**Hand-over after the orchard visit: self-driving fruit harvester with two picking arms**

An agricultural research group wants five machines a year for picking trials on apples and pears. They alter the picking equipment themselves, down to single joints, while the carrier stays in use. Two people must be able to part the two within half an hour.

**Orchard**
- The fruit walls lean in over the lane at 60° to the ground. At 1 m height each is 1.3 m from the lane's middle.
- Fruit hangs from 0.8 to 2.2 m. One side per pass is enough. Body and load stay 150 mm clear of the walls.
- Grass slopes reach 10%. It needs 8 km/h between blocks and a 3.5 m turning radius at the headland.
- It works in dew and light rain.

**Fruit**
- Up to 110 mm across and 0.6 kg, with the stem left on. A straight pull tears it.
- At most 10 N at any contact while picking.
- Six fruits a minute from the whole machine.

**Crates**
- Their own: 600 × 440 × 135 mm, 1.5 kg, stacking at 125 mm. Sixteen fruits each, none touching.
- At least five crates filled before anyone unloads.

**Power and transport**
- Their chargers are 48 V. Four hours' work at 1.5 kW average.
- Their transporter carries 1,200 kg; crates travel empty.

**Safety**
- People walk alongside. A stop button must be in reach on either side, and one press stops everything that moves. Restarting must be deliberate.

**Price**
- About €180,000 each, with no tooling that five machines a year can't repay.

**Our side**
- We build special machines: fabrication, machining, assembly and electrical work in house, with the usual outside foundries, forges, moulders, extruders, printers, sheet-metal shops and coaters, and trade suppliers for vehicle and automation parts.

The designer's answer:

**Where the fruit is, and what must reach it**

I put the hand under the fruit with its fingers up. The wrist centre is then 128 mm short of the fruit and 118 mm below it. For the lowest fruit it lies 1,287 mm from the lane's middle and 682 mm up; for the highest, 479 and 2,082 mm. These points are 1,616 mm apart, so an arm that serves the whole height from one fixed place needs over 808 mm of reach. I share the height between the two arms instead, each of 305 + 300 = 605 mm.

The lower arm's J2 is 932 mm up, on a cross slide that takes it from 475 to 880 mm off centre. Run out, it is 478 mm from the lowest wrist point; run in, 850 mm, which is too far. Fixed at 880 mm it would stand almost under the fruit at 1.5 m, where J1 can't move the hand sideways.

The upper arm has a cross slide on a 23° incline. The incline's 600 mm give 234 mm of rise and 552 mm forward, toward the hand-over, with one drive instead of two. J2 moves between 1,627 and 1,861 mm up. The two arms' zones overlap around 1.5 m.

**Two vehicles, because the group works on one of them**

A single chassis would save the hitch, but the carrier would stand still whenever an arm is open. So a self-driving cart tows a trailer with the arms. They part at a 50 mm ball, three plugs, a safety rope and a sensor wire.

Price decides the cart: golf-cart transaxle, springs, knuckles, wheels and mouldings on a welded S355 frame. Apart from its welded steel drawbar, the trailer's frame is aluminium slotted profile, sawn and screwed, which needs no tooling and can be rebuilt by the group. Sheets are laser cut and bent, and panes are routed.

**Pulling it up wet grass**

The mass budget is 850 kg, but the pieces add up to nearer 980 kg. With eleven full crates (106 kg of fruit), a 10% slope and an assumed 8% rolling resistance, the pull is 1,086 × 9.81 × 0.18 = 1,920 N. The axle gives 590 N m / 0.28 m = 2,107 N.

Six 8 V, 170 Ah batteries hold 8.2 kWh, and the shift takes 6.

In the tightest turn the hitch stands at about 44° of its 45°. The conveyor would then meet the tower, so a cylinder dips it by 22°. Until it has dipped, the hitch sensor stops the cart at 8° to the left.

**Arms that can be opened**

A bought arm is quicker, but closed to the group. Ours has bought servomotors and 100:1 strain-wave reducers in our own links.

With the arm level, and estimated masses of 7, 3, 2, 1 and 1.5 kg at 0.15, 0.37, 0.53, 0.63 and 0.73 m, J2 carries 49 N m of its rated 67. J3 carries 16 of 36. J4 and J5 see about 2.5 N m, against 7.8 and 5.

Ten arms a year won't repay dies, and milling hollow links from solid wastes most of the block. The links are therefore sand cast in A356, with nominal 6 mm walls, 1.5° of draft from the middle plane and 2.5 mm of stock on machined faces. Bearing seats, pilots and flanks are milled. Covers are printed in PA12, most of them on foam gaskets squeezed from 1.5 to 1 mm.

J3 and J5 have their motors crosswise in the link with a belt, which keeps the forks slim. Each of these two forks has the reducer in one ear and a hollow trunnion in the other, for the harness.

**Picking with one motor**

The fruit must be held, then turned. A second servo at the wrist would add mass where it costs most. Instead, one servo turns a screw whose nut closes three fingers while a sprung acetal ring holds their carrier. At 110 N, 15.9 mm mean radius of the spring and friction of 0.2, the ring slips on it at 0.35 N m; the carrier then turns with the screw and twists the fruit off. That should leave about 8 N a finger. Backward, a freewheel locks the carrier, so the fingers open. They span 50 to 136 mm. Their silicone pads are moulded over aluminium cores.

**From the hand to its own cell**

The open crate is too far ahead for either arm, so a conveyor reaches back over the hitch. Its V-notched cleats form 16 pockets that centre each fruit. A suction cup then lifts it into the crate. A 225 mm swing arm on one level slide reaches all sixteen cells and saves a second level slide; a hoist lowers the cup. One cycle takes about 6 s.

The cells are staggered, with centres 119 mm apart, so 110 mm fruits clear each other by about 9 mm. Under the next crate they have only 2 mm, so a stem that stands up on the largest fruit touches it. That stays open: such fruits must be laid on their side, or the group must say whether a bent stem will do.

**Changing crates without a person**

One stack can't give out empties and take in full crates, so there are two, each on a lifting fork. The left one sets an empty crate on a shuttle. When full, the crate runs under the raised right stack and joins it from below. Five empties and the open crate make six full ones.

The right fork is sized for eleven: 11 × 11.1 kg × 9.81 = 1,200 N. With the fork itself, about 13 kg, this comes to some 1,330 N of the lift's rated 1,400 N. At 380 mm, half the load puts 228 N m on each 20 × 50 mm arm, about 33 MPa at its threaded root. The 60 × 80 × 4 mm mast sees 1,200 N × 0.517 m = 620 N m, about 43 MPa across its screw holes.

**Cables that move**

The chains turn on a 105 mm pin radius. One cable for a whole arm would be about 16 mm thick and need 7.5 × 16 = 120 mm. Split into 12 and 11 mm, the thicker needs 90 mm. Both ends of the lower chain have clamps; the upper arm's two chains still need them. The hand's lead runs outside the arm, with loose turns round the base for J1.

**Rain and stops**

The cabinet has sealed panes, split cable glands after a drip loop, and drained traps under its fans. Stop buttons are on both pendants, on the cabinet's tree side and at both front corners of the crate partition. They and the gate switch form a two-channel loop that cuts every drive, the hands included. A reset button must be pressed before anything restarts.

**Building and servicing it**

The cart frame is welded first, then gets running gear, floor, lifts and rack. The trailer is squared before its slides are aligned. Arms are built from base to wrist. The dowels at the reducers are pressed into the bare links, hubs and flanges, never through a reducer's bearing. The cabinet's side door swings up on a gas spring, and each arm motor has its own plug.

**Check against the brief**

Four changes called for below aren't in the model yet: it still has the smaller steering lock and tyre room, and it lacks the safety scanners, the relay box and the stop buttons beside the hitch and the nose.

- Fruit from 0.8 to 2.2 m: met on geometry, with up to about 530 of the arms' 605 mm in use. Reach among branches is to be tested.
- Fruit size: met, 136 mm opening. The 10 N limit and the stems are to be tested, as are suction marks.
- Six a minute: the placer allows it; the arms are to be tested. The lower arm stands 530 mm behind the conveyor's tail roller, so its hand-over is a long stretch.
- Sixteen fruits a crate, not touching: met, 9 mm apart.
- Five crates: met, six, if the right fork starts empty.
- 150 mm clearance: met up to seven crates in the right stack while it is raised, with about 210 mm. Eight come within 151 mm, which leaves nothing for steering, so seven is the limit in these lanes, although the fork is sized for eleven.
- 10% slope: not shown. At its rated torque the axle has only 187 N to spare on an assumed resistance, so the pull has to be measured; the tyres' grip on wet grass is to be tested. The driven wheels' load has to be worked out: with half the total weight, they need a friction of 0.18 / 0.5 = 0.36. If either falls short, the cart needs a lower gear or more weight on that axle.
- 8 km/h: met, 10 km/h on the level.
- Turning radius: missed at the outer front wheel, which runs on about 3.9 m; the middle of the rear axle keeps to 2.9 m. The steering needs more lock, and the inner front tyre more room beside the frame rail, to bring that middle to 2.4 m and the wheel to √((2.4 + 0.545)² + 1.735²) = 3.4 m. The hitch then stands at about 53°, so its swing, its cables and the conveyor's dip have to be worked out again.
- Four hours from 48 V: to be tested. It takes 74% of the nominal capacity, and the batteries give less than that capacity at a four-hour rate. Their maker's figure for that rate is needed before release; under 6 kWh, the pack must grow.
- 1,200 kg: met at about 980 kg, to be weighed.
- Parting in half an hour: to be tested.
- Carrier in use on its own: missed until a relay box for the hitch sockets is added. The safety relay that enables the cart's drives is in the trailer's cabinet, so without the box the parted cart would stand still. The box holds a relay of the same type, a reset button and a 24 V supply fed from the 200 V socket. The nine-pole socket is just enough: 4 poles for the two stop loops, 3 for the relay's two outputs and their return, and 2 for the contactors' mirror contacts. The conveyor stays dipped, so the hitch sensor doesn't stop the cart. One box must come with each machine.
- Dew and rain: to be tested. The stop board is lacquered, because dew across bare tracks could trip the safety relay. The trailer's wheels have sealed bearings, because wet grass would wash the grease out of open ones.
- Stops: met for scope and reset. Reach is missed beside the hitch and the cart's nose: the buttons on each side are about 3 m apart, which leaves 1.5 m to the nearest, and the nose is 1.6 m ahead of the front one. So each side needs another at both places. Guarding for people alongside: missed. The gates are open frames and the rack's right rear is open, so a hand can reach the lifts and shuttle. Nothing fences off the arms either. People must keep away from the arms, and from the rack during a crate change. Panes too high to reach over, about 2 m, would stand only (1.3 − 1 / tan 60° − 0.64) × sin 60° = 0.07 m from the fruit walls. So safety scanners must hold the arms, their slides, the lifts and the shuttle still while anyone is within reach. Where they sit, what they watch and how they cut these drives have to be worked out; whether grass and twigs trip them is to be tested.
- €180,000: not costed. Golf-cart parts, stock profile, sand casting and printing serve it.

design.py (build123d, millimetres) builds the pieces and their assembly, and ends with product, the parts list, where each made piece names the folder of its shop programs. Part 1 of 7:

FILE: design.py
"""Two-arm orchard fruit harvester: a self-driving cart with a crate changer, towing a trailer with two six-axis arms on slides."""

import functools
from collections import defaultdict, namedtuple
from contextlib import contextmanager
from math import acos, atan2, cos, dist, hypot, radians, sin, tan

from build123d import *


# ---- Standard parts
PITCH = {3: 0.5, 4: 0.7, 5: 0.8, 6: 1, 8: 1.25, 10: 1.5, 12: 1.75, 16: 2}
TAP_DRILL = {3: 2.5, 4: 3.3, 5: 4.2, 6: 5, 8: 6.8, 10: 8.5, 12: 10.2, 16: 14}
CLEARANCE = {3: 3.4, 4: 4.5, 5: 5.5, 6: 6.6, 8: 9, 10: 11, 12: 13.5, 16: 17.5}
CAP_HEAD = {3: 5.5, 4: 7, 5: 8.5, 6: 10, 8: 13, 10: 16, 12: 18}  # ISO 4762
BUTTON_HEAD = {3: 5.7, 4: 7.6, 5: 9.5, 6: 10.5, 8: 14}  # ISO 7380
HEXAGON = {3: (5.5, 2, 2.4), 4: (7, 2.8, 3.2), 5: (8, 3.5, 4.7), 6: (10, 4, 5.2), 8: (13, 5.3, 6.8), 10: (16, 6.4, 8.4), 12: (18, 7.5, 10.8), 16: (24, 10, 14.8)}  # across flats, ISO 4017 head, ISO 4032 nut
SCREW_LENGTHS, SLOT_NUT_T = {5: (10, 12, 16, 20, 30), 8: (14, 16, 20, 30)}, 5.5
LOCK_NUT = {10: 11.4, 12: 14.4}  # height, ISO 7040
SLOT_W, SLOT_ROOM, SLOT_DEPTH, CORE_D = 8, 16.5, 9, 6.8  # slotted profile, 8 mm series
SMALL, MEDIUM, LARGE = 30, 40, 80  # its three sizes
SLOT_LIP = {SMALL: 2, MEDIUM: 4.3, LARGE: 4.3}
FRUIT_D = 110  # the largest fruit, of 0.6 kg

# ---- Arm: x forward, y along the pitch axes, z along each link
SHOULDER_H, UPPER_L, FORE_L, ELBOW_OFFSET, FLANGE_L = 345, 305, 300, 10, 70
FLANGE_PCD = 31.5  # of the tool flange's screws and pin, ISO 9409-1
ARM_RANGES = [(-170, 170), (-120, 120), (-125, 155), (-270, 270), (-120, 120), (-360, 360)]
UPPER_POSE, LOWER_POSE = (0, 95, 65, 0, -70, 0), (0, -86, 146, 0, 30, 0)
FOOT, FOOT_T, FOOT_HOLES, BASE_H, BASE_BACK = 180, 14, 150, 183, 135
J1_SEAT, J1_FACE = 138, 188
EAR_Z, EAR_IN, EAR_SEAT, EAR_OUT, EAR_BORE, EAR_POCKET, EAR_PCD = SHOULDER_H - J1_FACE, 58, 70, 90, 88, 106, 96
UPPER_HALF, UPPER_FORK, FORE_HALF, FORE_FORK = 56, 46, 37, 32
J2_SEAT, J2_WALL, J3_WALL, J4_SEAT, J5_WALL, J6_SEAT = 14, 8, 8, 86, 6, 36
ELBOW_L, SEAM_GAP = 146, 2
J1_SEAL, J4_BORE, J4_HUB, J4_WAY, J6_PILOT = (145, 152, 3), 80, 22, (25, -15), 44
BASE_HATCH, SHOULDER_RECESS, RECESS_FLOOR, RECESS_SCREWS = (-104, 97), (-12, 28), 80, (-8, 0, 8)  # on the flanks
ELBOW_COVER, ELBOW_COVER_SEATS, ELBOW_SCREW_Y = (28, 38, 117), {45: 41, 110: 34.5}, 22  # half width and ends; the seats' x at each z
CLIP_RISE, CLIP_WALL, LEAD_CLIP, HARNESS_CLIP = 5.5, 1.5, (5, 7, 3), (7, -10, 2)  # cable, its offset from the screw, grip
BASE_CLIP, COVER_CLIPS, ELBOW_CLIP, TRUNNION_CLIP = (-115, -62, 150), [(-16, 175), (-6, 235)], (-3, -44.5, 112), 46
SLACK_TURNS, SLACK_R, SLACK_CENTRE = 3, 100, (0, -12)  # of the hand's lead round the base
J2_BOW, J3_BOW = (32, -108), (32, -92)  # its slack round each joint: radius, and place along the axis
SIDE_PLUG = (-8, 33.7, -60, -44)  # of the 400 W motor: its lead's place across and over the flat, and its ends
J2_LOOPS = {  # 270 of harness, as it lies about J2's axis in each arm
    "upper": [(11, -83, -34), (13, -86, -19), (15, -89, -3), (13, -90, 12), (6, -91, 26), (-8, -89, 33), (-24, -87, 30), (-34, -85, 18), (-39, -83, 3), (-37, -81, -12), (-28, -79, -25), (-14, -78, -32), (2, -78, -31), (16, -79, -25), (27, -79, -14), (34, -72, -1)],
    "lower": [(10, -83, -34), (9, -85, -19), (5, -87, -3), (-6, -90, 8), (-21, -90, 9), (-33, -88, -1), (-35, -84, -15), (-27, -80, -28), (-12, -78, -34), (3, -78, -31), (14, -78, -19), (15, -82, -4), (6, -86, 8), (-9, -85, 13), (-25, -82, 9), (-35, -72, 1)]}
SIGNAL_SOCKETS = {"trunk": (-35, 45), "hand": (-12, 45), "left camera": (25, -52), "right camera": (25, -28)}
PANEL_Z, ARM_CONNECTOR, AIR_FITTINGS = 99, (-25, -38), [(42, 40), (42, 12)]
WRIST_Z = FORE_L - ELBOW_L - SEAM_GAP
J3_MOTOR_AT, J5_MOTOR_AT = (-25, 165), (0, 62)
UPPER_COVER_H, FORE_COVER_H, COVER_WALL, EAR_COVER_D = 26, 20, 2, 113
INSERT_D, INSERT_L = 4.6, 5.7  # M3 heat-set insert
GASKET_T, GASKET_GAP, GASKET_W = 1.5, 1, 3.5  # closed-cell foam, squeezed by a third
PANEL_X = -BASE_BACK - GASKET_GAP
UPPER_COVER_SCREWS = [(-46, 222), (17, 222), (-44, 262), (29, 262), (-30, 129)]
FORE_COVER_SCREWS = [(-28, 18), (28, 18), (-29, 116), (29, 116)]
CAST_WALL, STOCK, DRAFT = 6, 2.5, 1.5
# Sections of the cast links: z, back, front, half width, corner radius
BASE_ROWS = [(8, -69, 69, 69, 42), (60, -70, 70, 70, 48), (125, -76, 76, 76, 64), (BASE_H + STOCK, -80, 80, 80, 76)]
SHOULDER_ROWS = [(-3 - STOCK, -80, 80, 80, 76), (35, -73, 73, 84, 54), (85, -64, 64, 90, 26), (130, -62, 62, 92.5, 12), (EAR_Z, -62, 62, 92.5, 10)]
UPPER_ROWS = [(z, back, front, UPPER_HALF + STOCK, r) for z, back, front, r in [(0, -62, 62, 8), (55, -65, 54, 12), (115, -68, 33, 14), (175, -68, 21, 13), (240, -62, 42, 12), (UPPER_L, -55, 55, 12)]]
ELBOW_ROWS = [(0, -50, 50, 43.5, 10), (50, -54, 42, 43.5, 18), (100, -56, 36, 44.5, 22), (ELBOW_L + STOCK, -56, 36, 49, 22)]
FORE_ROWS = [(z, -half, half, FORE_HALF + STOCK, 10) for z, half in [(-STOCK, 45), (75, 44), (WRIST_Z, 42)]]
WRIST_ROWS = [(0, -37, 37, 30, 8), (19, -35, 35, 30, 14), (J6_SEAT + STOCK, -32, 32, 30, 26)]

# The reducers and bearings have catalogue sizes; the motors are wound and braked to order, in the short pattern of such arms
Motor = namedtuple("Motor", "side corner length pilot pcd screw shaft reach")
MOTOR_400, MOTOR_150 = Motor(60, 78, 80, 50, 70, 4, 11, 24), Motor(40, 54, 85, 30, 46, 3, 8, 30)
MOTOR_50, MOTOR_30 = Motor(40, 54, 65, 30, 46, 3, 8, 20), Motor(28, 37, 52, 20, 31, 3, 5, 23)
MOTOR_FLANGE, PLUG_H = 6.5, 6
Reducer = namedtuple("Reducer", "d flange pcd screw nose nose_end recess out length cup out_pcd out_screw")
SIZE_25, SIZE_20 = Reducer(107, 14, 96, 5, 84, 38, 80, 64, 42, 20, 42, 8), Reducer(88, 10, 79, 4, 68, 20, 62, 52, 28, 14, 32, 5)
SIZE_14, SIZE_11 = Reducer(73, 10, 65, 4, 56, 30, 54, 40, 36, 18, 23, 4), Reducer(58, 8, 51, 3, 44, 13, 40, 34, 20, 11, 28, 3)
J1_ADAPTER, J4_ADAPTER, J6_ADAPTER, SPIGOT = 8, 6, 5, 2
B6817, B6810, B6807, CSK20 = (85, 110, 13), (50, 65, 7), (35, 47, 7), (20, 47, 14)  # bore, outside, width
B688, B685 = (8, 16, 4), (5, 11, 3)  # on the belt-driven input shafts
PRESS, BONDED, LEAD_IN, RELIEF = 0.02, 0.03, 0.8, 0.3  # interference of bearing rings and pins; play for retaining compound; chamfer of a seat; gap at a face that must not bear
PIN_SEAT = 3  # depth to which a clocking pin is pressed in
BELT_SETTING = 1  # by which a belt's motor can be shifted to tension it
J3_BEARING, J5_BEARING = 36, 23  # inner faces, from the link's middle
J3_FACE, J5_FACE = UPPER_HALF + SIZE_20.flange - SIZE_20.length, FORE_HALF + SIZE_11.flange - SIZE_11.length  # the reducers' outputs, likewise
J3_PULLEY, J5_PULLEY = (30, 10), (22, 8)  # diameter, width

# ---- Hand: z along the stalk
HAND_OFFSET, MOUNT_T, MOUNT_HALF, DISC_D, DISC_T, DRUM_D, DRUM_H = 58, 12, 22, 88, 6, 68, 32
LOBE_Z, SLOT_Z = 36, 43
PIVOT_R, PIVOT_Z, FINGER_LEVER, FINGER_T, FINGER_L, GUIDE_R, FRUIT_Z = 19, 50, 9.5, 4, 85, 8, 118
GRIP_SPAN = (-840, 900)  # of the screw: the fingers stand 136 and 50 apart round the fruit's middle

# ---- Slides: width, height, length of the body, length of the carriage, screw, lead, motor's side and length
Slide = namedtuple("Slide", "w h length carriage screw lead motor motor_l")
INCLINE, CROSS, GUIDE = Slide(150, 70, 820, 170, 20, 10, 60, 120), Slide(126, 70, 720, 170, 16, 10, 60, 150), Slide(80, 56, 790, 140, 0, 0, 0, 0)
SHUTTLE, LIFT = Slide(110, 60, 960, 140, 16, 20, 42, 110), Slide(150, 70, 570, 170, 16, 5, 60, 120)
PLACER = Slide(56, 40, 550, 90, 8, 12, 28, 80)  # one lies level and carries an upright one, the hoist
CARRIAGE_T, END_BLOCK = 12, 20
INCLINE_ANGLE, INCLINE_START, MOTOR_COVER_L, INCLINE_AT, INCLINE_Y, GUIDE_Y = 23, (706, 0, 852), 225, 750, 175, -85
SLOPE = tan(radians(INCLINE_ANGLE))
BEAM_X, BEAM_TOP, BEAM_W, BEAM_END, UPPER_Y = 1355, 1335, 140, 455, 110
WEDGE_DROP, WEDGE_W, WEDGE_LANES = 15, 50, (-35, 90)
WEDGE_H = BEAM_TOP - WEDGE_DROP - INCLINE_START[2] - (INCLINE.h + CARRIAGE_T + 10) / cos(radians(INCLINE_ANGLE)) - (BEAM_X - INCLINE_START[0]) * SLOPE
LOWER_X, LOWER_END, LOWER_Y, ARM_PLATE_T = 1120, 990, 710, 25
CHAIN_W, CHAIN_H, CHAIN_SPAN, CHAIN_TURN, CHAIN_Y, LEVEL_CHAIN_END, LEVEL_CHAIN_Z = 110, 40, 210, 30, -420, -325, 1487
CHAIN_PITCH = CHAIN_SPAN * sin(radians(CHAIN_TURN / 2))
CHAIN_STOP = 31.5  # of a link, at the chain's least radius of 100
Runs = namedtuple("Runs", "fixed moving toward free")  # links in the two straight runs, the end of the slide that the half turn lies toward, and two pins that stay in it
CHAIN_RUNS = {"incline": Runs(3, 6, -1, (5, 8)), "upper slide": Runs(3, 5, -1, (4, 6)), "lower slide": Runs(3, 3, 1, (5, 8))}
ARM_CABLES, CABLE_PAIR, HUB_CABLE, CHAIN_LANE = {"motors": 12, "signals": 11}, 13, 6, 25  # each arm's two cables run side by side
TOW_SCREWS = [(-50, ARM_PLATE_T / 2), (15, ARM_PLATE_T / 2)]  # in the front edge of each arm plate
LOWER_CHAIN_X, LOWER_CHAIN_END, LOWER_SHEET_T = 160, -110, 3  # from the lower arm's axis
CLAMP_W, CLAMP_L, CLAMP_H, CLAMP_BACK, CLAMP_SCREWS = 100, 20, 30, 35, (-44, 44)  # of the cable clamps behind the lower chain's ends

# ---- Trailer: x forward from the cabinet's rear face
CAB_L, CAB_HALF, CAB_BOTTOM, CAB_TOP, PANE_T = 1020, 515, 320, 820, 3
CAB_CROSS, LID_L, DECK_PLATE_T, CAB_FLOOR_T, FENDER_RAILS = (45, 745, 975), 745, 6, 5, (400, 750)
DOOR_GAP, DOOR_HINGES, PENDANTS, PENDANT_Z = 6, (220, 800), (262, 728), 557
FRAME_DEPTH, HOLDER_DEPTH, COIL_ROOM, PENDANT_X = 24, 32, 18, 8
DOOR_L, DOOR_H = CAB_L - 2 * SMALL - 2 * DOOR_GAP, CAB_TOP - CAB_BOTTOM - 2 * SMALL - 2 * DOOR_GAP
LOCK_X, LOCK_DROP = -15, SMALL + DOOR_GAP
STAY_X, STAY_FOOT, STAY_HEAD, STUD_H, STUD_L = 76, (-458, 375), (-462, 627), 20, 25  # the door's gas spring
CABLE_WINDOWS, WINDOW_Z, LEAD_HOLE, ENTRY_T, FLOOR_GAP = {"Right": -400, "Left": 200}, 620, (-45, -10), 15, 4
ENTRIES = {  # each cable's diameter and its place in the window
    "Right": {"upper motors": (ARM_CABLES["motors"], 16, 0), "upper signals": (ARM_CABLES["signals"], 33, 0), "upper hub": (HUB_CABLE, 0, -14), "upper slide": (9, -24, -14), "camera": (5, -24, 14)},
    "Left": {"stop": (10, -33, 14), "network": (6, -11, 14), "lower motors": (ARM_CABLES["motors"], 5, 14), "lower signals": (ARM_CABLES["signals"], 22, 14), "lower hub": (HUB_CABLE, 38, 14),
             "lower slide": (9, -33, -14), "supply": (13, -11, -14), "incline": (9, 14, -14), "display": (4, 35, -14)}}
VENT_Y, VENT_Z, FANS = 355, 685, [(655, -395), (655, 155)]
FAN_HOLES = [(-52.5, -52.5), (52.5, -52.5), (52.5, 52.5), (-52.5, 52.5)]
TRAP_SIDE, TRAP_DROP, TRAP_DRAIN = 144, 55, (-58, -58)
RELAY_AT, CABINET_STOP, RESET_AT, CONTACTS_L = (760, -130), (500, 720), (-450, 740), 40
BOARD_L, BOARD_W, BOARD_AT, BOARD_HOLES = 140, 70, (620, -140), [(-65, -30), (-65, 30), (65, -30), (65, 30)]
BOARD_PLUGS = {"J1": (38, -27), **{f"J{k + 2}": (15 * k - 52, -22) for k in range(6)}}
CHASSIS_Y, CHASSIS_ENDS, AXLE_X, AXLE_D, TYRE_R, TYRE_W, TRACK_HALF = 295, (-10, 1180), 727, 25, 145, 84, 462
REAR_RAIL_END, JOINT_PLATES = -490, (-112, -78)
TOWER_LOW, TOWER_HIGH, TOWER_TOP, TOWER_POST_X = (750, 1180), (1200, 1555), 1180, 1350
FOOT_X, FOOT_LANES = 915, (-140, 170)
FOOT_RISE, FOOT_H = (TOWER_POST_X + 48 - FOOT_X) * SLOPE, INCLINE_START[2] - 10 / cos(radians(INCLINE_ANGLE)) + (FOOT_X - INCLINE_START[0]) * SLOPE - CAB_TOP - DECK_PLATE_T
DRAWBAR_TOP, LEG_X, LEG_TOP = 240, TOWER_POST_X - 20, CAB_TOP + DECK_PLATE_T + FOOT_RISE - LARGE
BALL_X, BALL_Z, CART_YAW, HITCH_SWING, JACK_BOLTS, COUPLING_BOLTS = 2000, 485, -10, 45, (1607, 1633), (1715, 1805)

# ---- Cart: x forward from the tow ball
REAR_AXLE, FRONT_AXLE, WHEEL_R, WHEEL_W, RIM_R, WHEEL_Y = 1055, 2790, 280, 190, 165, 545
RAIL_Y, RAIL_TOP, FLOOR_ENDS, FLOOR_Z, CART_HALF = 250, 275, (1350, 2470), 318, 640
FLOOR_BEARERS, DECK_BEARERS = (1410, 1660, 2060, 2360), (630, 1285)
DECK_ENDS, DECK_HALF, DECK_Z, DECK_T, SKIRT_SCREWS = (603, 1335), 687, 622, 12, (680, 945, 1210)
KINGPIN_Y, LUG_T, STEER_ARM, STEER_ARM_Y, RACK_HALF, RACK_TRAVEL = 460, 12, 110, 440, 330, 54  # turns on a radius of 2.9 m
SOCKET_X, SOCKET_Z, HITCH_PLUGS, HITCH_PLUG_L, HITCH_SENSOR_Y = 562, 592, (230, 280, 330), 70, 495
SPRING_HALF, SPRING_W, LEAF_T, SPRING_SEAT, EYE_Z, SHACKLE_L, DAMPER_X = 255, 40, 6, 35, 90, 100, -85  # from the rear axle
SPRING_EYES = [(SPRING_HALF, EYE_Z), (-SPRING_HALF, EYE_Z + SHACKLE_L)]
DECK_RAIL_Z, MAST_FOOT_T, MAST_TIES, DASH_BEARER_X, STUD_BALL_Z = DECK_Z - DECK_T - 70, 8, (540, 1350), 2920, 20
NOSE_WALL, NOSE_BARS, PAD_T, PAD_HOLES = 339, (223, 390), 8, (-28, 28)  # from the front axle and the frame's top
CROSS_TUBE_NUTS = (-150, 150)
SENSOR_Y, SENSOR_Z, SCANNER_PAD_Y, NAVIGATOR_Y = 500, 492, -522, -300
NOSE_PADS = [(SCANNER_PAD_Y, NOSE_BARS[0]), (-SENSOR_Y, NOSE_BARS[1]), (SENSOR_Y, NOSE_BARS[1])]
CART_STOP, BATTERY_POSTS, BATTERY_PITCH = (570, 1250), (100, 55), 182
BATTERY_ROWS, BATTERY_Z = (1738, 2002), FLOOR_Z + 3
RACK_ENDS, RACK_POSTS, RACK_TOP, GATE_Z, GUARD_TOP = (560, 1355), (665, 1325), 1360, 800, 1305
GATE_W, GATE_T = (RACK_POSTS[1] - RACK_POSTS[0] - MEDIUM) / 2 - 5, 5
GUARD_TIE_Y, GUARD_TIE_W, SHUTTLE_COVER = 205, 125, (55, -636, -522, 62)
PARTITION_X, PARTITION_BOTTOM, PARTITION_TOP, SHELF_Z, HAND_RAIL_Z = (1378, 1557), 690, 1642, 820, 693
CRATE_L, CRATE_W, CRATE_H, CRATE_PITCH, CRATE_X, CRATE_Z = 600, 440, 135, 125, 995, 807
PARTITION_H, PARTITION_D = PARTITION_TOP - PARTITION_BOTTOM, PARTITION_X[1] - PARTITION_X[0] + SMALL
CRATE_RIBS, CRATE_RIB_T, CRATE_FOOT_IN, LOCATOR_D = (-60, -20, 20, 60), 3, 20, 24
FORK_PLAY, CATCH_HALF, CATCH_END, CATCH_H, KEY_PLAY = 3, 248, 20, 30, 0.5
FORK_HALF, FORK_Z, FORK_ARM, FORK_BACK_T, CATCH_THROW = CRATE_W / 2 + FORK_PLAY, CRATE_H - 46, (20, 50, 650), 25, 12
STACK_GUIDE_ENDS, GUIDE_MITRE, GUIDE_PLATE_T, GUIDE_PLATE_NUTS = (FORK_ARM[1] / 2 + CATCH_H + 12, 5 * CRATE_PITCH + 22 - FORK_Z), 45, 10, (95, 165)  # from the fork's middle
BUFFER_D, BUFFER_L, BUFFER_Z, REAR_BUFFERS, GATE_BUFFER_X = 40, CRATE_X - CRATE_L / 2 - FORK_PLAY - RACK_POSTS[0] + MEDIUM / 2, 1324, (-150, 150), 55
FORK_Y, MAST_X, MAST_TOP = FORK_HALF + FORK_ARM[0] / 2, (1482, 1542), 1390
BED_T, TRAY_T = 8, 10  # of the shuttle, which bears the whole right stack while the fork takes hold one crate lower
BED_WINDOW, TRAY_WINDOW = (52, -430, 350), (160, 105, 260)  # half width and ends; the bed's lies under the slide, between its screws
RISER_H = CRATE_Z - TRAY_T - CARRIAGE_T - SHUTTLE.h - BED_T - MEDIUM - DECK_Z
RIGHT_STACK, LEFT_STACK, SHUTTLE_Y, STACK_RAISED = -350, 185, 270, CRATE_PITCH + 20
FILLING_Y, LIFT_SPAN = 400, (-5, 345)  # the open crate stays inside the guards, under the raised left stack
SHUTTLE_SPAN = (RIGHT_STACK - 15 - SHUTTLE_Y, FILLING_Y - SHUTTLE_Y)
CELL_PITCH, ROW_PITCH, CELL_D = 128, 100, 76  # staggered, so that the fruits' middles are 119 apart
CELLS = [((k - 1.25 - row % 2 / 2) * CELL_PITCH, (row - 1.5) * ROW_PITCH) for row in range(4) for k in range(4)]
LANE_Y, CONVEYOR_ENDS, CONVEYOR_Z, ROLLER_D, BELT_T, HEAD_STOP = 505, (-350, 720), 1130, 50, 2, 60
POCKETS, POCKET_CLEATS, POCKET_EDGE, PICK_X = 16, (2, 10, 19, 30, 19, 10, 2), 25, -40  # heights in the belt's middle and at its edges
LANE_HALF, CHEEK_T, CHEEK_H, SENSOR_AT = FRUIT_D / 2 + 10, 5, 65, (PICK_X, 55)
CONVEYOR_L, TILT_X, POST_HALF = CONVEYOR_ENDS[1] - CONVEYOR_ENDS[0], RACK_ENDS[0] + MEDIUM / 2 - CONVEYOR_ENDS[1], LANE_HALF + CHEEK_T + 1
CYLINDER_FOOT, CYLINDER_EYE, CYLINDER_STROKE, PIVOT_D = (TILT_X, -285), (TILT_X - 300, -85), 96, 16  # from the drive roller
GUSSET_T, GUSSET_ON_POST, GUSSET_ON_SOLE, SOLE_Y = POST_HALF - LANE_HALF, (70, 150, 305), (90, 175, 260), LANE_HALF - MEDIUM / 2  # from the deck under the post
PLACER_START, PLACER_Z, PLACER_X, HOIST_TOP, HOIST_Z, SWING_ARM, SWING_DROP, SWING_FLANGE, CUP_H = 790, 1290, 1100, 1505, 1110, 225, 59, 8, 55
PUMP_X, PUMP_L, HOSE_D, HOSE_Z, HOSE_START, HOSE_L, HOSE_GRIP = -90, 60, 6, 14, 7, 100, 12
PARTITION_HOLE, CRATE_SENSOR_Y = (520, 1580), -170

# ======================================================================== Modelling aids
CUT = Mode.SUBTRACT
X, Y, Z = Vector(1, 0, 0), Vector(0, 1, 0), Vector(0, 0, 1)
SIDES = (-1, 1)
PIECES, PROFILES, HOLES = {}, {}, defaultdict(dict)
Drilling = namedtuple("Drilling", "at along d depth kind")  # kind: clear, sink, tap or ream
Seat = namedtuple("Seat", "floor up d fit", defaults=(0,))  # a machined round floor, open toward up; fit is the length of a fitted bore, up to its lead-in


def piece(size=None, **entry):
    """Enters a make_ function in the parts list under its name; size is that of a slotted profile."""
    def enter(make):
        folder = make.__name__.removeprefix("make_")
        name = folder.replace("_", " ").capitalize()
        PIECES[name], PROFILES[name] = dict(entry) if "bought" in entry else {"folder": folder, **entry}, size
        return functools.cache(make)
    return enter


def bought(name, grams, finish, material="mild steel S235", **more):
    return piece(bought=name, grams=grams, finish=finish, material=material, **more)


def across(axis, level):
    """The sketch plane square to an axis: it has (y, z) across x, (x, z) across y and (x, y) across z."""
    return {"x": Plane.YZ.offset(level), "y": Plane.XZ.offset(-level), "z": Plane.XY.offset(level)}[axis]


def outline(points):
    """A sketch through corners (u, v), or (u, v, radius) where they are rounded."""
    with BuildSketch() as sketch:
        with BuildLine():
            Polyline([p[:2] for p in points], close=True)
        make_face()
        for u, v, radius in (p for p in points if len(p) == 3 and p[2]):
            fillet(sketch.vertices().sort_by_distance((u, v, 0))[0], radius)
    return sketch.face()


def oblong(u0, u1, v0, v1, r=0):
    return outline([(u0, v0, r), (u1, v0, r), (u1, v1, r), (u0, v1, r)])


def round_two(a, ra, b, rb):
    """The sketch round two circles."""
    way, spread = atan2(b[1] - a[1], b[0] - a[0]), acos((ra - rb) / hypot(b[0] - a[0], b[1] - a[1]))
    on = lambda c, r, turn: (c[0] + r * cos(way + turn), c[1] + r * sin(way + turn))
    with BuildSketch() as sketch:
        with BuildLine():
            ThreePointArc(on(a, ra, spread), on(a, -ra, 0), on(a, ra, -spread))
            Line(on(a, ra, -spread), on(b, rb, -spread))
            ThreePointArc(on(b, rb, -spread), on(b, rb, 0), on(b, rb, spread))
            Line(on(b, rb, spread), on(a, ra, spread))
        make_face()
    return sketch.face()


def prism(sketch, start, end, axis="z", mode=Mode.ADD):
    """Extrudes a sketch, or the outline through a list of corners, from start to end along an axis."""
    face = outline(sketch) if isinstance(sketch, list) else sketch
    return extrude(across(axis, start) * face, end - start, dir={"x": X, "y": Y, "z": Z}[axis], mode=mode)


def block(x0, x1, y0, y1, z0, z1, r=0, mode=Mode.ADD):
    return prism(oblong(*sorted((x0, x1)), *sorted((y0, y1)), r), z0, z1, mode=mode)


def rod(d, start, end, axis="z", at=((0, 0),), mode=Mode.ADD):
    """Round bosses, or bores, along an axis."""
    return prism(Sketch([Pos(p) * Face(Wire.make_circle(d / 2)) for p in at]), start, end, axis, mode)


def pads(w, h, r, at, start, end, axis="z", mode=Mode.ADD):
    """A pattern of oblong bosses, or windows."""
    face = oblong(-w / 2, w / 2, -h / 2, h / 2, r)
    return prism(Sketch([Pos(p) * face for p in at]), start, end, axis, mode)


def turned(points, mode=Mode.ADD):
    """Revolves the outline through (radius, z) about z."""
    return revolve(Plane.XZ * outline(points), Axis.Z, mode=mode)


def circle_of(pcd, count, first=0):
    return [(pcd / 2 * cos(radians(first + 360 * k / count)), pcd / 2 * sin(radians(first + 360 * k / count))) for k in range(count)]


def grid(us, vs):
    return [(u, v) for u in us for v in vs]


def band(path, t, r):
    """The section of a sheet t thick that lies to the left of a path, bent at inside radius r."""
    path = [Vector(p) for p in path]
    ways = [(b - a).normalized() for a, b in zip(path, path[1:])]
    near, far = [], []
    for p, before, after in zip(path, ways[:1] + ways, ways + ways[-1:]):
        q = p + Z.cross(before + after) * (t / (1 + before.dot(after)))
        turn = before.cross(after).Z
        radii = (0, 0) if abs(turn) < 1e-6 else (r + t, r) if turn > 0 else (r, r + t)
        near.append((p.X, p.Y, radii[0]))
        far.append((q.X, q.Y, radii[1]))
    return outline(near + far[::-1])


def cylinder(at, along, d, length):
    return Solid.make_cylinder(d / 2, length, Plane(at, z_dir=along))


def screw_holes(name):
    """The piece's hole series: every clearance hole, counterbore, thread and pin hole that the layout gives it."""
    first = [cylinder(h.at - h.along * 0.1, h.along, h.d, h.depth + 0.12) for h in HOLES[name].values() if h.kind != "sink"]
    second = [cylinder(h.at, h.along, h.d, h.depth) for h in HOLES[name].values() if h.kind == "sink"]
    if "folder" in PIECES[name]:
        second += [cylinder(h.at, h.along, TAP_DRILL[h.d], h.depth + 2 * PITCH[h.d]) for h in HOLES[name].values() if h.kind == "tap"]
    for tools in (first, second):
        if tools:
            add(tools, mode=CUT, clean=False)


def drilled_plate(name, sketch, t, axis="z", windows=()):
    """A flat piece, t thick from its own origin, with its windows and hole series."""
    with BuildPart() as part:
        prism(sketch, 0, t, axis)
        for window in windows:
            prism(window, 0, t, axis, CUT)
        screw_holes(name)
    return part.part


def disc_at(d, u=0, v=0):
    return Pos(u, v) * Face(Wire.make_circle(d / 2))


def turned_part(points, name=None):
    with BuildPart() as part:
        turned(points)
        if name:
            screw_holes(name)
    return part.part


def ring(bore, outside, width):
    return turned_part([(bore / 2, 0), (outside / 2, 0), (outside / 2, width), (bore / 2, width)])


def slotted(size):
    return piece(size, material="aluminium 6063-T6", finish="aluminium")


def thread(d, start, end, male=True, pitch=None):
    return [{"male": male, "d": d, "pitch": pitch or PITCH[d], "from": [0, 0, start], "to": [0, 0, end]}]


extruded = piece(material="aluminium 6063-T6", finish="aluminium")
machined = piece(material="aluminium 6061-T6", finish="aluminium")
folded = piece(material="aluminium 5052-H32", finish="aluminium")
smoked = piece(material="PC", finish="#35211f plastic")
black_steel = piece(material="structural steel S355", finish="black paint")
zinc_steel = piece(material="mild steel S235", finish="zinc steel")
white_casting = piece(material="aluminium A356", finish="white paint")
white_cover = piece(material="PA12", finish="white paint")
gasket = piece(material="foam", finish="light grey rubber")


# ======================================================================== Fasteners
def thread_of(code):
    d, _, length = code.split()[1].lstrip("M").partition("x")
    return int(d), int(length or 0)


@functools.cache
def make_fastener(code):
    standard, (d, length) = code.split()[0], thread_of(code)
    hexagon = lambda flats: circle_of(flats / cos(radians(30)), 6)
    with BuildPart() as part:
        if standard == "ISO2338":
            rod(d, 0, length)
        elif standard in ("ISO4032", "ISO7040"):
            prism(hexagon(HEXAGON[d][0]), 0, HEXAGON[d][2])
            if standard == "ISO7040":
                rod(HEXAGON[d][0] - 1, 0, LOCK_NUT[d])
            rod(d, 0, 2 * d, mode=CUT)
        else:
            rod(d, -length, 0)
        if standard == "ISO4762":
            rod(CAP_HEAD[d], 0, d)
            prism(hexagon(0.8 * d), 0.45 * d, d, mode=CUT)
        elif standard == "ISO7380":
            turned([(0, 0), (BUTTON_HEAD[d] / 2, 0), (BUTTON_HEAD[d] / 2, 0.15 * d), (0.45 * d, 0.55 * d), (0, 0.55 * d)])
            prism(hexagon(0.6 * d), 0.2 * d, d, mode=CUT)
        elif standard == "ISO4017":
            prism(hexagon(HEXAGON[d][0]), 0, HEXAGON[d][1])
    return part.part


def slot_nut(d, length):
    with BuildPart() as part:
        prism([(-7, 0), (7, 0), (7, -3), (5, -SLOT_NUT_T), (-5, -SLOT_NUT_T), (-7, -3)], -length / 2, length / 2, "x")
        rod(d, -6, 0, mode=CUT)
    return part.part


@bought("slot nut M5, 8 mm series", 6, "zinc steel", threads=thread(5, 0, -SLOT_NUT_T, male=False))
def make_slot_nut_m5():
    return slot_nut(5, 14)


@bought("slot nut M8, 8 mm series", 10, "zinc steel", threads=thread(8, 0, -SLOT_NUT_T, male=False))
def make_slot_nut_m8():
    return slot_nut(8, 22)


@bought("knurled brass heat-set insert M3", 0.4, "brass", "brass C360", threads=thread(3, 0, -INSERT_L, male=False))
def make_threaded_insert():
    return ring(3, INSERT_D, -INSERT_L)


@bought("knurled steel blind rivet nut M6", 4, "zinc steel", threads=thread(6, 0, -14, male=False))
def make_rivet_nut():
    return ring(6, 9, -14)


@bought("earthing screw M5 with toothed washer and ring lug", 5, "brass", "brass C260", threads=thread(5, 0, -7))
def make_earth_stud():
    return turned_part([(0, -7), (2.5, -7), (2.5, 0), (6.5, 0), (6.5, 2), (4.5, 2), (4.5, 6), (0, 6)])


# ======================================================================== Arm: castings and covers
Casting = namedtuple("Casting", "skin cores faces seats")  # faces: (up, level) of the planes that are milled right across


def link_section(z, back, front, half, r):
    """A rounded section that leans in from the parting plane y = 0 by the draft."""
    lean = half * tan(radians(DRAFT))
    return Pos(0, 0, z) * outline([(front, 0), (front - lean, half, r), (back + lean, half, r), (back, 0), (back + lean, -half, r), (front - lean, -half, r)])


def link_body(rows, barrels=()):
    """A loft through the rows; barrels names the end rows (0, -1) that close round a joint's axis."""
    with BuildPart() as body:
        loft([link_section(*row) for row in rows])
        for end in barrels:
            half = link_section(*rows[end]).split(Plane.YZ, Keep.TOP)
            revolve(half, Axis((0, 0, rows[end][0]), -Y if end else Y), 180)
    return body.part


def link_room(rows):
    return link_body([(z, back + CAST_WALL, front - CAST_WALL, half - CAST_WALL - STOCK, max(r - CAST_WALL - STOCK, 5)) for z, back, front, half, r in rows])


def drafted_slab(low, high):
    """A (y, z) outline between two levels, thinning away from the parting plane."""
    lean = FOOT * tan(radians(1.1))
    return [(0, low), (FOOT, low + lean), (FOOT, high - lean), (0, high), (-FOOT, high - lean), (-FOOT, low + lean)]


def seat_room(seat):
    """What a seat takes out of a casting."""
    r = seat.d / 2
    lead_in = [(r, seat.fit - LEAD_IN), (r + LEAD_IN + 0.5, seat.fit + 0.5), (r, seat.fit + 0.5)] if seat.fit else []
    return Plane(seat.floor, z_dir=seat.up) * turned_part([(0, 0), (r, 0), *lead_in, (r, 160), (0, 160)])


def machined_casting(name, casting):
    with BuildPart() as part:
        add(casting.skin)
        add([cylinder(up * level, up, 900, 50) for up, level in casting.faces], mode=CUT, clean=False)
        add(casting.cores, mode=CUT, clean=False)
        add([seat_room(seat) for seat in casting.seats], mode=CUT, clean=False)
        screw_holes(name)
    return part.part


@functools.cache
def arm_base_casting():
    with BuildPart() as foot:
        add(link_body([(z, -FOOT / 2, FOOT / 2, FOOT / 2, 12) for z in (-STOCK, 20)]))
        prism(drafted_slab(-10, FOOT_T + STOCK), -FOOT, FOOT, "x", Mode.INTERSECT)
    with BuildPart() as housing:  # of the connectors
        add(link_body([(z, -BASE_BACK - STOCK, -30, 62, 6) for z in (20, 180)]))
        prism(drafted_slab(22, 176), -FOOT, FOOT, "x", Mode.INTERSECT)
    with BuildPart() as skin:
        for body in (link_body(BASE_ROWS), foot.part, housing.part):
            add(body)
    with BuildPart() as core:
        prism(oblong(-55, 55, 60, 168, 17), -BASE_BACK - 35, -58, "x")
        rod(156, 0, BASE_H, mode=CUT)
        turned([(0, -35), (62, -35), (62, 40), (68, J1_SEAT - 11, 8), (41, J1_SEAT - 11), (41, J1_SEAT + STOCK), (71, J1_SEAT + STOCK, 5), (72, BASE_H + 35), (0, BASE_H + 35)])
        prism(oblong(-55, 55, 30, 118, 17), -BASE_BACK - 35, -20, "x")
        block(-BASE_BACK - 35, -BASE_BACK, -70, 70, 19, 181)  # forms the panel's face
        block(-90, -60, -14, 14, 146, 166, 3)  # harness way to the J1 loop
    seats = [Seat((0, 0, J1_SEAT), Z, SIZE_25.d, STOCK), Seat((0, 0, BASE_H - J1_SEAL[2]), Z, J1_SEAL[1])]
    return Casting(skin.part, [core.part], [(-Z, 0), (Z, BASE_H)], seats)


@functools.cache
def shoulder_casting():
    floor = 34
    with BuildPart() as fork:
        prism(oblong(-EAR_IN, EAR_IN, floor, EAR_Z + 95, 14), -110, 110, "x")
    with BuildPart() as core:
        add(link_room(SHOULDER_ROWS))
        block(-90, 90, -100, 100, -10, 10, mode=CUT)
        prism(oblong(-EAR_IN - CAST_WALL, EAR_IN + CAST_WALL, floor - CAST_WALL, 300, 20), -110, 110, "x", CUT)
        block(-90, 90, -100, 100, EAR_Z - 60, 300, mode=CUT)
        for side in SIDES:
            block(-18, 18, side * (EAR_SEAT + 3), side * (EAR_OUT - 5), EAR_Z - 70, EAR_Z - 40, 3)  # harness way
            rod(EAR_POCKET - 2 * STOCK, side * (EAR_SEAT + STOCK), side * (EAR_OUT + 30), "y", [(0, EAR_Z)])
            rod(EAR_BORE - 2 * STOCK, side * EAR_IN, side * EAR_OUT, "y", [(0, EAR_Z)])
        rod(64, 12, floor)
    seats = [Seat((0, 0, 0), -Z, SIZE_25.out, 3)]
    for side in SIDES:
        seats += [Seat((0, side * EAR_SEAT, EAR_Z), Y * side, EAR_POCKET), Seat((0, side * (EAR_IN - 2), EAR_Z), Y * side, EAR_BORE, EAR_SEAT - EAR_IN + 2)]
        seats += [Seat((SHOULDER_RECESS[0] + u, side * RECESS_FLOOR, SHOULDER_RECESS[1]), Y * side, 22) for u in RECESS_SCREWS]
    return Casting(link_body(SHOULDER_ROWS, [-1]), [fork.part, core.part], [(-Z, 3), (Y, EAR_OUT), (-Y, EAR_OUT)], seats)


@functools.cache
def upper_link_casting():
    mx, mz = J3_MOTOR_AT
    motor_face, barrel_face = UPPER_HALF - J3_WALL, J2_SEAT - J2_WALL
    with BuildPart() as fork:
        prism([(-100, 162), (-38, 205, 20), (-10, 205, 20), (40, 155), (90, 155), (90, UPPER_L + 85), (-100, UPPER_L + 85)], -UPPER_FORK, UPPER_FORK, "y")
        rod(SIZE_20.nose - 2 * STOCK, 0, UPPER_HALF + 20, "y", [(0, UPPER_L)])
        rod(B6810[0] - 1, -UPPER_HALF - 20, 0, "y", [(0, UPPER_L)])
    with BuildPart() as core:
        add(link_room(UPPER_ROWS))
        prism([(-90, 36), (90, 58), (90, 96), (-13, 199), (-36, 199), (-90, 161)], -70, 70, "y", Mode.INTERSECT)
        rod(122, -70, 70, "y", mode=CUT)
        for side in SIDES:
            block(-70, 70, side * (UPPER_HALF + STOCK), side * (UPPER_HALF + 30), -70, 58)  # core prints
        block(-22, 22, -33, -4, 30, 70, 5)  # harness way
        rod(96, -UPPER_HALF, 0, "y")
        rod(106, -35, barrel_face - STOCK, "y")
        rod(B6817[1] - 2 * STOCK, -UPPER_HALF - 30, -UPPER_HALF + B6817[2] + 2, "y")
        rod(MOTOR_400.pilot - 2 * STOCK, 0, J2_SEAT + STOCK, "y")
        rod(SIZE_25.d - 2 * STOCK, J2_SEAT + STOCK, UPPER_HALF + 30, "y")
        rod(57, -UPPER_HALF - 30, 0, "y", [J3_MOTOR_AT])
        rod(58, motor_face - STOCK, UPPER_HALF, "y", [J3_MOTOR_AT], CUT)
    ear = UPPER_HALF - UPPER_FORK + 2
    seats = [Seat((0, J2_SEAT, 0), Y, SIZE_25.d, UPPER_HALF - J2_SEAT), Seat((0, barrel_face - 4, 0), Y, MOTOR_400.pilot, J2_WALL + 4),
             Seat((0, UPPER_FORK - 2, UPPER_L), Y, SIZE_20.nose, ear), Seat((mx, motor_face - 4, mz), Y, MOTOR_150.pilot + BELT_SETTING),
             Seat((0, -UPPER_HALF + B6817[2], 0), -Y, B6817[1] - PRESS, B6817[2]), Seat((0, barrel_face, 0), -Y, 81),
             Seat((mx, motor_face, mz), -Y, 61), Seat((0, -UPPER_FORK + 2, UPPER_L), -Y, B6810[0] + 4, ear)]
    return Casting(link_body(UPPER_ROWS, [0, -1]), [fork.part, core.part], [(Y, UPPER_HALF), (-Y, UPPER_HALF)], seats)


@functools.cache
def elbow_casting():
    with BuildPart() as core:
        rod(84, -30, 27.5, "y")
        fillet(core.edges().filter_by(GeomType.CIRCLE), 5)
        rod(B6810[1] - 2 * STOCK, -75, 0, "y")
        block(-46, 26, -34, 27.5, 24, J4_SEAT - 18, 10)
        rod(56, 60, J4_SEAT + STOCK, at=[(-ELBOW_OFFSET, 0)])
        rod(SIZE_14.d - 2 * STOCK, J4_SEAT + STOCK, ELBOW_L + 30, at=[(-ELBOW_OFFSET, 0)])
        prism(round_two((-ELBOW_OFFSET - 16, -11.5), 8.5, (-ELBOW_OFFSET - 31, -22), 8.5), J4_SEAT - 26, J4_SEAT + 36)  # harness way to the J4 loop
    flank, sunk = ELBOW_ROWS[0][3], J4_ADAPTER + SIZE_14.flange
    seats = [Seat((-ELBOW_OFFSET, 0, J4_SEAT + sunk), Z, J4_BORE, ELBOW_L - J4_SEAT - sunk), Seat((-ELBOW_OFFSET, 0, J4_SEAT), Z, SIZE_14.d, sunk), Seat((0, J3_FACE, 0), Y, SIZE_20.out, flank - J3_FACE),
             Seat((0, -J3_BEARING, 0), -Y, B6810[1] - PRESS, flank - J3_BEARING), Seat((0, J3_FACE - 8, 0), -Y, 46)]
    return Casting(link_body(ELBOW_ROWS, [0]), [core.part], [(Z, ELBOW_L)], seats)

@functools.cache
def forearm_casting():
    mx, mz = J5_MOTOR_AT
    with BuildPart() as fork:
        prism([(-75, 74), (-18, 100, 20), (18, 100, 20), (75, 74), (75, WRIST_Z + 70), (-75, WRIST_Z + 70)], -FORE_FORK, FORE_FORK, "y")
        rod(SIZE_11.nose - 2 * STOCK, 0, FORE_HALF + 20, "y", [(0, WRIST_Z)])
        rod(B6807[0] - 2, -FORE_HALF - 20, 0, "y", [(0, WRIST_Z)])
    with BuildPart() as core:
        prism([(-38, 12.5, 5), (38, 12.5, 5), (38, 84, 5), (16, 94, 5), (-16, 94, 5), (-38, 84, 5)], -28.5, 28.5, "y")
        rod(38, -FORE_HALF - 30, 0, "y", [J5_MOTOR_AT])
        rod(36, 80, 102)  # way for the driver to the J4 screws
    ear = FORE_HALF - FORE_FORK + 2
    seats = [Seat((0, 0, SPIGOT), -Z, SIZE_14.out, SPIGOT), Seat((0, FORE_FORK - 2, WRIST_Z), Y, SIZE_11.nose, ear), Seat((mx, 27, mz), Y, MOTOR_30.pilot + BELT_SETTING),
             Seat((mx, FORE_HALF - J5_WALL, mz), -Y, 42), Seat((0, -FORE_FORK + 2, WRIST_Z), -Y, B6807[0] + 4, ear)]
    return Casting(link_body(FORE_ROWS, [-1]), [fork.part, core.part], [(Y, FORE_HALF), (-Y, FORE_HALF), (-Z, 0)], seats)


@functools.cache
def wrist_casting():
    with BuildPart() as core:
        turned([(0, -24), (19.5, -24, 5), (19.5, J6_SEAT + 30), (0, J6_SEAT + 30)])
        rod(B6807[1] - 2 * STOCK, -60, 0, "y")
    flank = WRIST_ROWS[0][3]
    seats = [Seat((0, J5_FACE, 0), Y, SIZE_11.out, flank - J5_FACE), Seat((0, -J5_BEARING, 0), -Y, B6807[1] - PRESS, flank - J5_BEARING), Seat((0, J5_FACE - 5, 0), -Y, 36),
             Seat((0, 0, J6_SEAT - STOCK), Z, J6_PILOT, STOCK)]
    return Casting(link_body(WRIST_ROWS, [0]), [core.part], [(Z, J6_SEAT)], seats)


@white_casting
def make_arm_base():
    return machined_casting("Arm base", arm_base_casting())


@white_casting
def make_shoulder():
    return machined_casting("Shoulder", shoulder_casting())


@white_casting
def make_upper_link():
    return machined_casting("Upper link", upper_link_casting())


@white_casting
def make_elbow():
    return machined_casting("Elbow", elbow_casting())


@white_casting
def make_forearm():
    return machined_casting("Forearm", forearm_casting())


@piece(material="aluminium A356", finish="black paint")
def make_wrist():
    return machined_casting("Wrist", wrist_casting())


def side_cover(name, plan, height, edge, screws, side=1, clips=()):
    """A domed shell whose pillars, one for each screw, stand on y = 0 and set the squeeze of its gasket; plan(inset) is its outline."""
    def dome(inset):
        with BuildPart() as solid:
            prism(plan(inset), 0, side * (height - inset), "y")
            fillet(solid.faces().sort_by(Axis((0, 0, 0), Y * side))[-1].edges(), edge - inset)
        return solid.part
    outer, inner = dome(0), dome(COVER_WALL)
    with BuildPart() as room:
        add(inner)
        prism(plan(-1), 0, side * GASKET_GAP, "y")
        rod(10, 0, side * height, "y", screws, CUT)
        for p in clips:
            rod(10, side * (height - 9), side * height, "y", [p], CUT)  # boss for the insert of a cable clip
    with BuildPart() as part:
        add(outer)
        add(room.part, mode=CUT)
        screw_holes(name)
    return part.part


def upper_cover_plan(inset):
    return round_two((-26, 153), 33 - inset, (0, UPPER_L), 48.5 - inset)


def forearm_cover_plan(inset):
    top = WRIST_Z + 37 - inset
    return outline([(inset - 40, inset, 18 - inset), (40 - inset, inset, 18 - inset), (37.5 - inset, top, 36.5 - inset), (inset - 37.5, top, 36.5 - inset)])


@gasket
def make_upper_link_gasket():
    return drilled_plate("Upper link gasket", upper_cover_plan(-1), GASKET_T, "y", [upper_cover_plan(GASKET_W - 1)])


@gasket
def make_forearm_gasket():
    return drilled_plate("Forearm gasket", forearm_cover_plan(0), GASKET_T, "y", [forearm_cover_plan(GASKET_W)])


@gasket
def make_shoulder_gasket():
    return drilled_plate("Shoulder gasket", disc_at(EAR_COVER_D), GASKET_T, windows=[disc_at(EAR_POCKET)])


@gasket
def make_panel_gasket():
    return drilled_plate("Panel gasket", oblong(-59, 59, -74, 74, 5), -GASKET_T, "x", [oblong(-55, 55, -69, 69, 17)])


@bought("axial lip seal 145 x 152 x 5.5", 10, "black rubber", "rubber NBR")
def make_j1_seal():
    r, outer, depth = J1_SEAL[0] / 2, J1_SEAL[1] / 2, J1_SEAL[2]
    return turned_part([(r, 0), (outer, 0), (outer, depth - 0.5), (r + 1.5, depth - 0.5), (outer + 1, depth + 2.5), (outer - 0.5, depth + 2.5), (r, depth)])


@bought("rotary seal with outer lip 72 x 80 x 5", 5, "black rubber", "rubber NBR")
def make_j4_seal():
    r = J4_BORE / 2
    return turned_part([(r - 4, 0), (r - 1.5, 0), (r + 0.3, 2.5), (r + 0.3, 3.2), (r - 2, 2.5), (r - 2, 5), (r - 4, 5)])


@bought("blanking plug 36", 6, "light grey rubber", "rubber EPDM")
def make_blanking_plug():
    return turned_part([(15, -5), (17.5, -5), (18.03, -4), (18.03, 0), (0, 0), (0, -2), (15, -2)])


@white_cover
def make_belt_cover():
    return side_cover("Belt cover", upper_cover_plan, UPPER_COVER_H, 15, UPPER_COVER_SCREWS)


@white_cover
def make_harness_cover():
    return side_cover("Harness cover", upper_cover_plan, UPPER_COVER_H, 15, UPPER_COVER_SCREWS, -1, COVER_CLIPS)


@white_cover
def make_forearm_cover():
    return side_cover("Forearm cover", forearm_cover_plan, FORE_COVER_H, 15, FORE_COVER_SCREWS)


@white_cover
def make_shoulder_cover():
    r, rim = EAR_COVER_D / 2, EAR_OUT - EAR_SEAT - 6 + GASKET_GAP
    with BuildPart() as part:
        turned([(r, rim), (r, 18.5, 3), (30, 21, 60), (0, 21), (0, 19), (30, 19, 60), (r - GASKET_W, 16.8), (r - GASKET_W, rim)])
        rod(8, 0, 18.2, at=circle_of(EAR_PCD - 2, 4, 45))
        screw_holes("Shoulder cover")
    return part.part


@white_cover
def make_elbow_cover():
    """It follows the elbow's outer face on a bed of sealant, and stands on four bosses."""
    (half, start, end), skin = ELBOW_COVER, elbow_casting().skin
    with BuildPart() as part:
        prism(oblong(-half, half, start, end, 6), 20, 60, "x")
        add(Pos(1.9, 0, 0) * skin, mode=Mode.INTERSECT)
        add(Pos(0.4, 0, 0) * skin, mode=CUT)
        for z, x in ELBOW_COVER_SEATS.items():
            rod(8.5, x, x + 3, "x", grid((-ELBOW_SCREW_Y, ELBOW_SCREW_Y), [z]))
        screw_holes("Elbow cover")
    return part.part


def p_clip(name, d, offset, grip):
    """Its screw stands at the origin, and its cable runs along x."""
    with BuildPart() as part:
        rod(7, 0, grip)
        block(-3, 3, 0, offset, grip - CLIP_WALL, grip)
        rod(d + 2 * CLIP_WALL - 0.2, -3, 3, "x", [(offset, CLIP_RISE)])
        rod(d, -3, 3, "x", [(offset, CLIP_RISE)], CUT)
        screw_holes(name)
    return part.part


@bought("rubber-lined P-clip for a 5 mm cable", 2, "stainless steel", "stainless steel 304")
def make_lead_clip():
    return p_clip("Lead clip", *LEAD_CLIP)


@bought("rubber-lined P-clip for a 7 mm cable", 2.5, "stainless steel", "stainless steel 304")
def make_harness_clip():
    return p_clip("Harness clip", *HARNESS_CLIP)


@white_cover
def make_shoulder_lid():
    return turned_part([(0, 0), (43, 0), (43, 2, 1), (0, 2)], "Shoulder lid")


@piece(material="aluminium 5052-H32", finish="white paint")
def make_base_hatch():
    return drilled_plate("Base hatch", oblong(-24, 24, -68, 68, 4), 1.5, "y")


@piece(material="aluminium 5052-H32", finish="light grey paint")
def make_connector_panel():
    return drilled_plate("Connector panel", oblong(-59, 59, -74, 74, 5), -3, "x", [disc_at(26, *ARM_CONNECTOR)])


@bought("circular motor and encoder connector, 40 poles, with its plug for two cables", 140, "red plastic", "PA6-GF30")
def make_arm_connector():
    with BuildPart() as part:
        turned([(0, -14), (12.8, -14), (12.8, 0), (15, 0), (15, 8), (16, 8), (16, 30, 1), (14, 30), (14, 36), (0, 36)])
        block(-19, 19, -19, 19, 0, 3, 3)
        screw_holes("Arm connector")
    return part.part


@bought("keyed signal socket M8 with its plug", 12, "black plastic", "brass C360", threads=thread(8, 0, -10))
def make_signal_socket():
    return turned_part([(0, -10), (4, -10), (4, 0), (8.5, 0), (8.5, 6), (6.5, 6), (6.5, 18), (0, 18)])


@bought("blanked air fitting M5", 8, "brass", "brass C360", threads=thread(5, 0, -4))
def make_air_fitting():
    with BuildPart() as part:
        turned([(0, -4), (2.5, -4), (2.5, 0), (4.5, 0), (4.5, 13, 1), (0, 13)])
        prism(circle_of(12, 6), 0, 5)
    return part.part


@bought("USB hub 24 V with two camera ports and a servo port that has its own supply input", 120, "black paint", "aluminium 6063-T6")
def make_signal_hub():
    return drilled_plate("Signal hub", oblong(-12, 36, -16, 34, 3), 20, "x")


# ======================================================================== Arm: drive parts
def flat_section(d, play=0):
    """A shaft, or its bore, with a driving flat toward +x."""
    return (disc_at(d + play) & oblong(-d, 0.4 * d + play / 2, -d, d)).face()


def flat_shaft(d, start, end):
    """A shaft end with its lead-in."""
    lead = 0.4 if end > start else -0.4
    prism(flat_section(d), start, end - lead)
    loft([Pos(0, 0, end - lead) * flat_section(d), Pos(0, 0, end) * flat_section(d, -0.8)])


def keyed_plug(w, h, z):
    """A socket on a unit's tail, with the keyed plug of its lead."""
    block(-w / 2, w / 2, -h / 2, h / 2, z - 2.5, z, 1)
    prism([(1 - w / 2, 1 - h / 2), (w / 2 - 3, 1 - h / 2), (w / 2 - 1, 3 - h / 2), (w / 2 - 1, h / 2 - 1), (1 - w / 2, h / 2 - 1)], z - PLUG_H, z)


def rotor_outline(m, gap):
    """Encoder disc, brake disc, magnets and journals, from the tail to the motor's face."""
    r, steps = m.shaft / 2 + gap, [(0.94, 0.91, 0.3), (0.8, 0.72, 0.36), (0.6, 0.1, 0.28)]
    points = [(0, -0.96 * m.length - gap), (r, -0.96 * m.length - gap)]
    for start, end, size in steps:
        points += [(r, -start * m.length - gap), (size * m.side + gap, -start * m.length - gap), (size * m.side + gap, -end * m.length + gap), (r, -end * m.length + gap)]
    return points + [(r, 3), (0, 3)]


def motor_case(name, m):
    with BuildPart() as part:
        block(-m.side / 2, m.side / 2, -m.side / 2, m.side / 2, -m.length, 0)
        rod(m.corner, -m.length, 0, mode=Mode.INTERSECT)
        turned([(0, 0), (m.pilot / 2 - 0.01, 0), (m.pilot / 2 - 0.01, 2), (m.pilot / 2 - 0.5, 2.5), (0, 2.5)])
        if m is MOTOR_30:
            block(-4, 4, -m.side / 2 - 4.5, 0, 8 - m.length, 24 - m.length, 1)  # its socket and plug face the hollow trunnion
        elif m is MOTOR_400:
            x, y, start, end = SIDE_PLUG
            prism([(x - 7, 0), (x - 7, -y), (x - 3, -y - 3.8), (x + 15, -y - 3.8), (x + 15, 0)], start, end)  # its flat plug lies on one side
            pads(20, 20, 4, grid(*[(-m.side / 2, m.side / 2)] * 2), -m.length, -MOTOR_FLANGE, mode=CUT)
        else:
            keyed_plug(20, 12, -m.length)
        turned(rotor_outline(m, 0.05), CUT)
        screw_holes(name)
    return part.part


def motor_rotor(name, m):
    with BuildPart() as part:
        turned(rotor_outline(m, 0))
        flat_shaft(m.shaft, 3, m.reach)
        screw_holes(name)
    return part.part


def circular_spline(name, g, bearing=None):
    """The reducer's housing, with the outer race of its crossed-roller bearing. Its back is open for a motor, or holds the bearing of an input shaft."""
    bore, race = g.out / 2 + 0.05, g.nose_end - 6
    back = [(bearing[1] / 2 - 1, 4.5), (bearing[1] / 2 - 1, bearing[2]), (bearing[1] / 2, bearing[2]), (bearing[1] / 2, 0)] if bearing else [(g.recess / 2, 4.5), (g.recess / 2, 0)]
    return turned_part([(g.d / 2 - 0.02, 0), (g.d / 2 - 0.02, g.flange), (g.nose / 2 - 0.02, g.flange), (g.nose / 2 - 0.02, g.nose_end), (bore, g.nose_end),
                        (bore, race + 4.05), (bore + 2, race + 4.05), (bore + 2, race - 0.05), (bore, race - 0.05), (bore, 4.5), *back], name)


def flexspline(name, g, bearing=None):
    r, race = g.out / 2 - 0.02, g.nose_end - 6
    hub = [(0, g.length), (0, g.cup + bearing[2] + 1), (bearing[1] / 2 - 1, g.cup + bearing[2] + 1), (bearing[1] / 2 - 1, g.cup + bearing[2]), (bearing[1] / 2, g.cup + bearing[2]), (bearing[1] / 2, g.cup)] if bearing else [(4, g.length), (4, g.cup)]
    return turned_part([(r - 1.5, 5), (r, 5), (r, race), (r + 2, race), (r + 2, race + 4), (r, race + 4), (r, g.length), *hub, (r - 1.5, g.cup)], name)


def wave_generator(name, g, m, t):
    """On the shaft of a motor that stands behind a wall t thick."""
    with BuildPart() as part:
        turned([(0, 5 + m.shaft / 2 + 0.4), (m.shaft / 2 + 0.4, 5), (g.out / 2 - 1.57, 5), (g.out / 2 - 1.57, g.cup - 1.5), (g.out / 2 - 2, g.cup - 1), (0, g.cup - 1)])
        prism(flat_section(m.shaft, BONDED), 0, m.reach - t, mode=CUT)
        screw_holes(name)
    return part.part


def shafted_wave_generator(g, bearing, input_length):
    with BuildPart() as part:
        rod(g.out - 3.14, 5, g.cup - 1)
        rod(bearing[0], 0, g.cup + bearing[2])
        rod(bearing[0] + 2, bearing[2] + 0.03, g.cup - 0.03)
        flat_shaft(bearing[0], 0, -input_length)
    return part.part


def servo(watts, torque, grams):
    name = f"AC servomotor 200 V {watts} W with absolute encoder and 24 V brake {torque} N m"
    return bought(name, 0.75 * grams, "black paint", "aluminium A380"), bought(name, 0.25 * grams, "steel", "steel C45")


def strain_wave(size, grams, more=""):
    name = f"strain wave reducer size {size}, 100:1, sealed, with crossed roller bearing{more}"
    return [bought(name, share * grams, "steel", "alloy steel 42CrMo4") for share in (0.55, 0.35, 0.1, 0.005)]


servo_400, servo_150, servo_50, servo_30 = servo(400, 1.3, 1400), servo(150, 0.5, 700), servo(50, 0.2, 480), servo(30, 0.1, 220)
wave_25, wave_14, wave_11 = strain_wave(25, 1500), strain_wave(14, 520), strain_wave(11, 200)
wave_20, shafted_11 = (strain_wave(size, grams, " and input shaft on two ball bearings") for size, grams in ((20, 900), (11, 240)))


@servo_400[0]
def make_motor_400():
    return motor_case("Motor 400", MOTOR_400)


@servo_400[1]
def make_rotor_400():
    return motor_rotor("Rotor 400", MOTOR_400)


@servo_150[0]
def make_motor_150():
    return motor_case("Motor 150", MOTOR_150)


@servo_150[1]
def make_rotor_150():
    return motor_rotor("Rotor 150", MOTOR_150)


@servo_50[0]
def make_motor_50():
    return motor_case("Motor 50", MOTOR_50)


@servo_50[1]
def make_rotor_50():
    return motor_rotor("Rotor 50", MOTOR_50)


@servo_30[0]
def make_motor_30():
    return motor_case("Motor 30", MOTOR_30)


@servo_30[1]
def make_rotor_30():
    return motor_rotor("Rotor 30", MOTOR_30)


@wave_25[0]
def make_circular_spline_25():
    return circular_spline("Circular spline 25", SIZE_25)


@wave_25[1]
def make_flexspline_25():
    return flexspline("Flexspline 25", SIZE_25)


@wave_25[2]
def make_wave_generator_25():
    return wave_generator("Wave generator 25", SIZE_25, MOTOR_400, J1_ADAPTER)


@wave_20[0]
def make_circular_spline_20():
    return circular_spline("Circular spline 20", SIZE_20, B688)


@wave_20[1]
def make_flexspline_20():
    return flexspline("Flexspline 20", SIZE_20, B688)
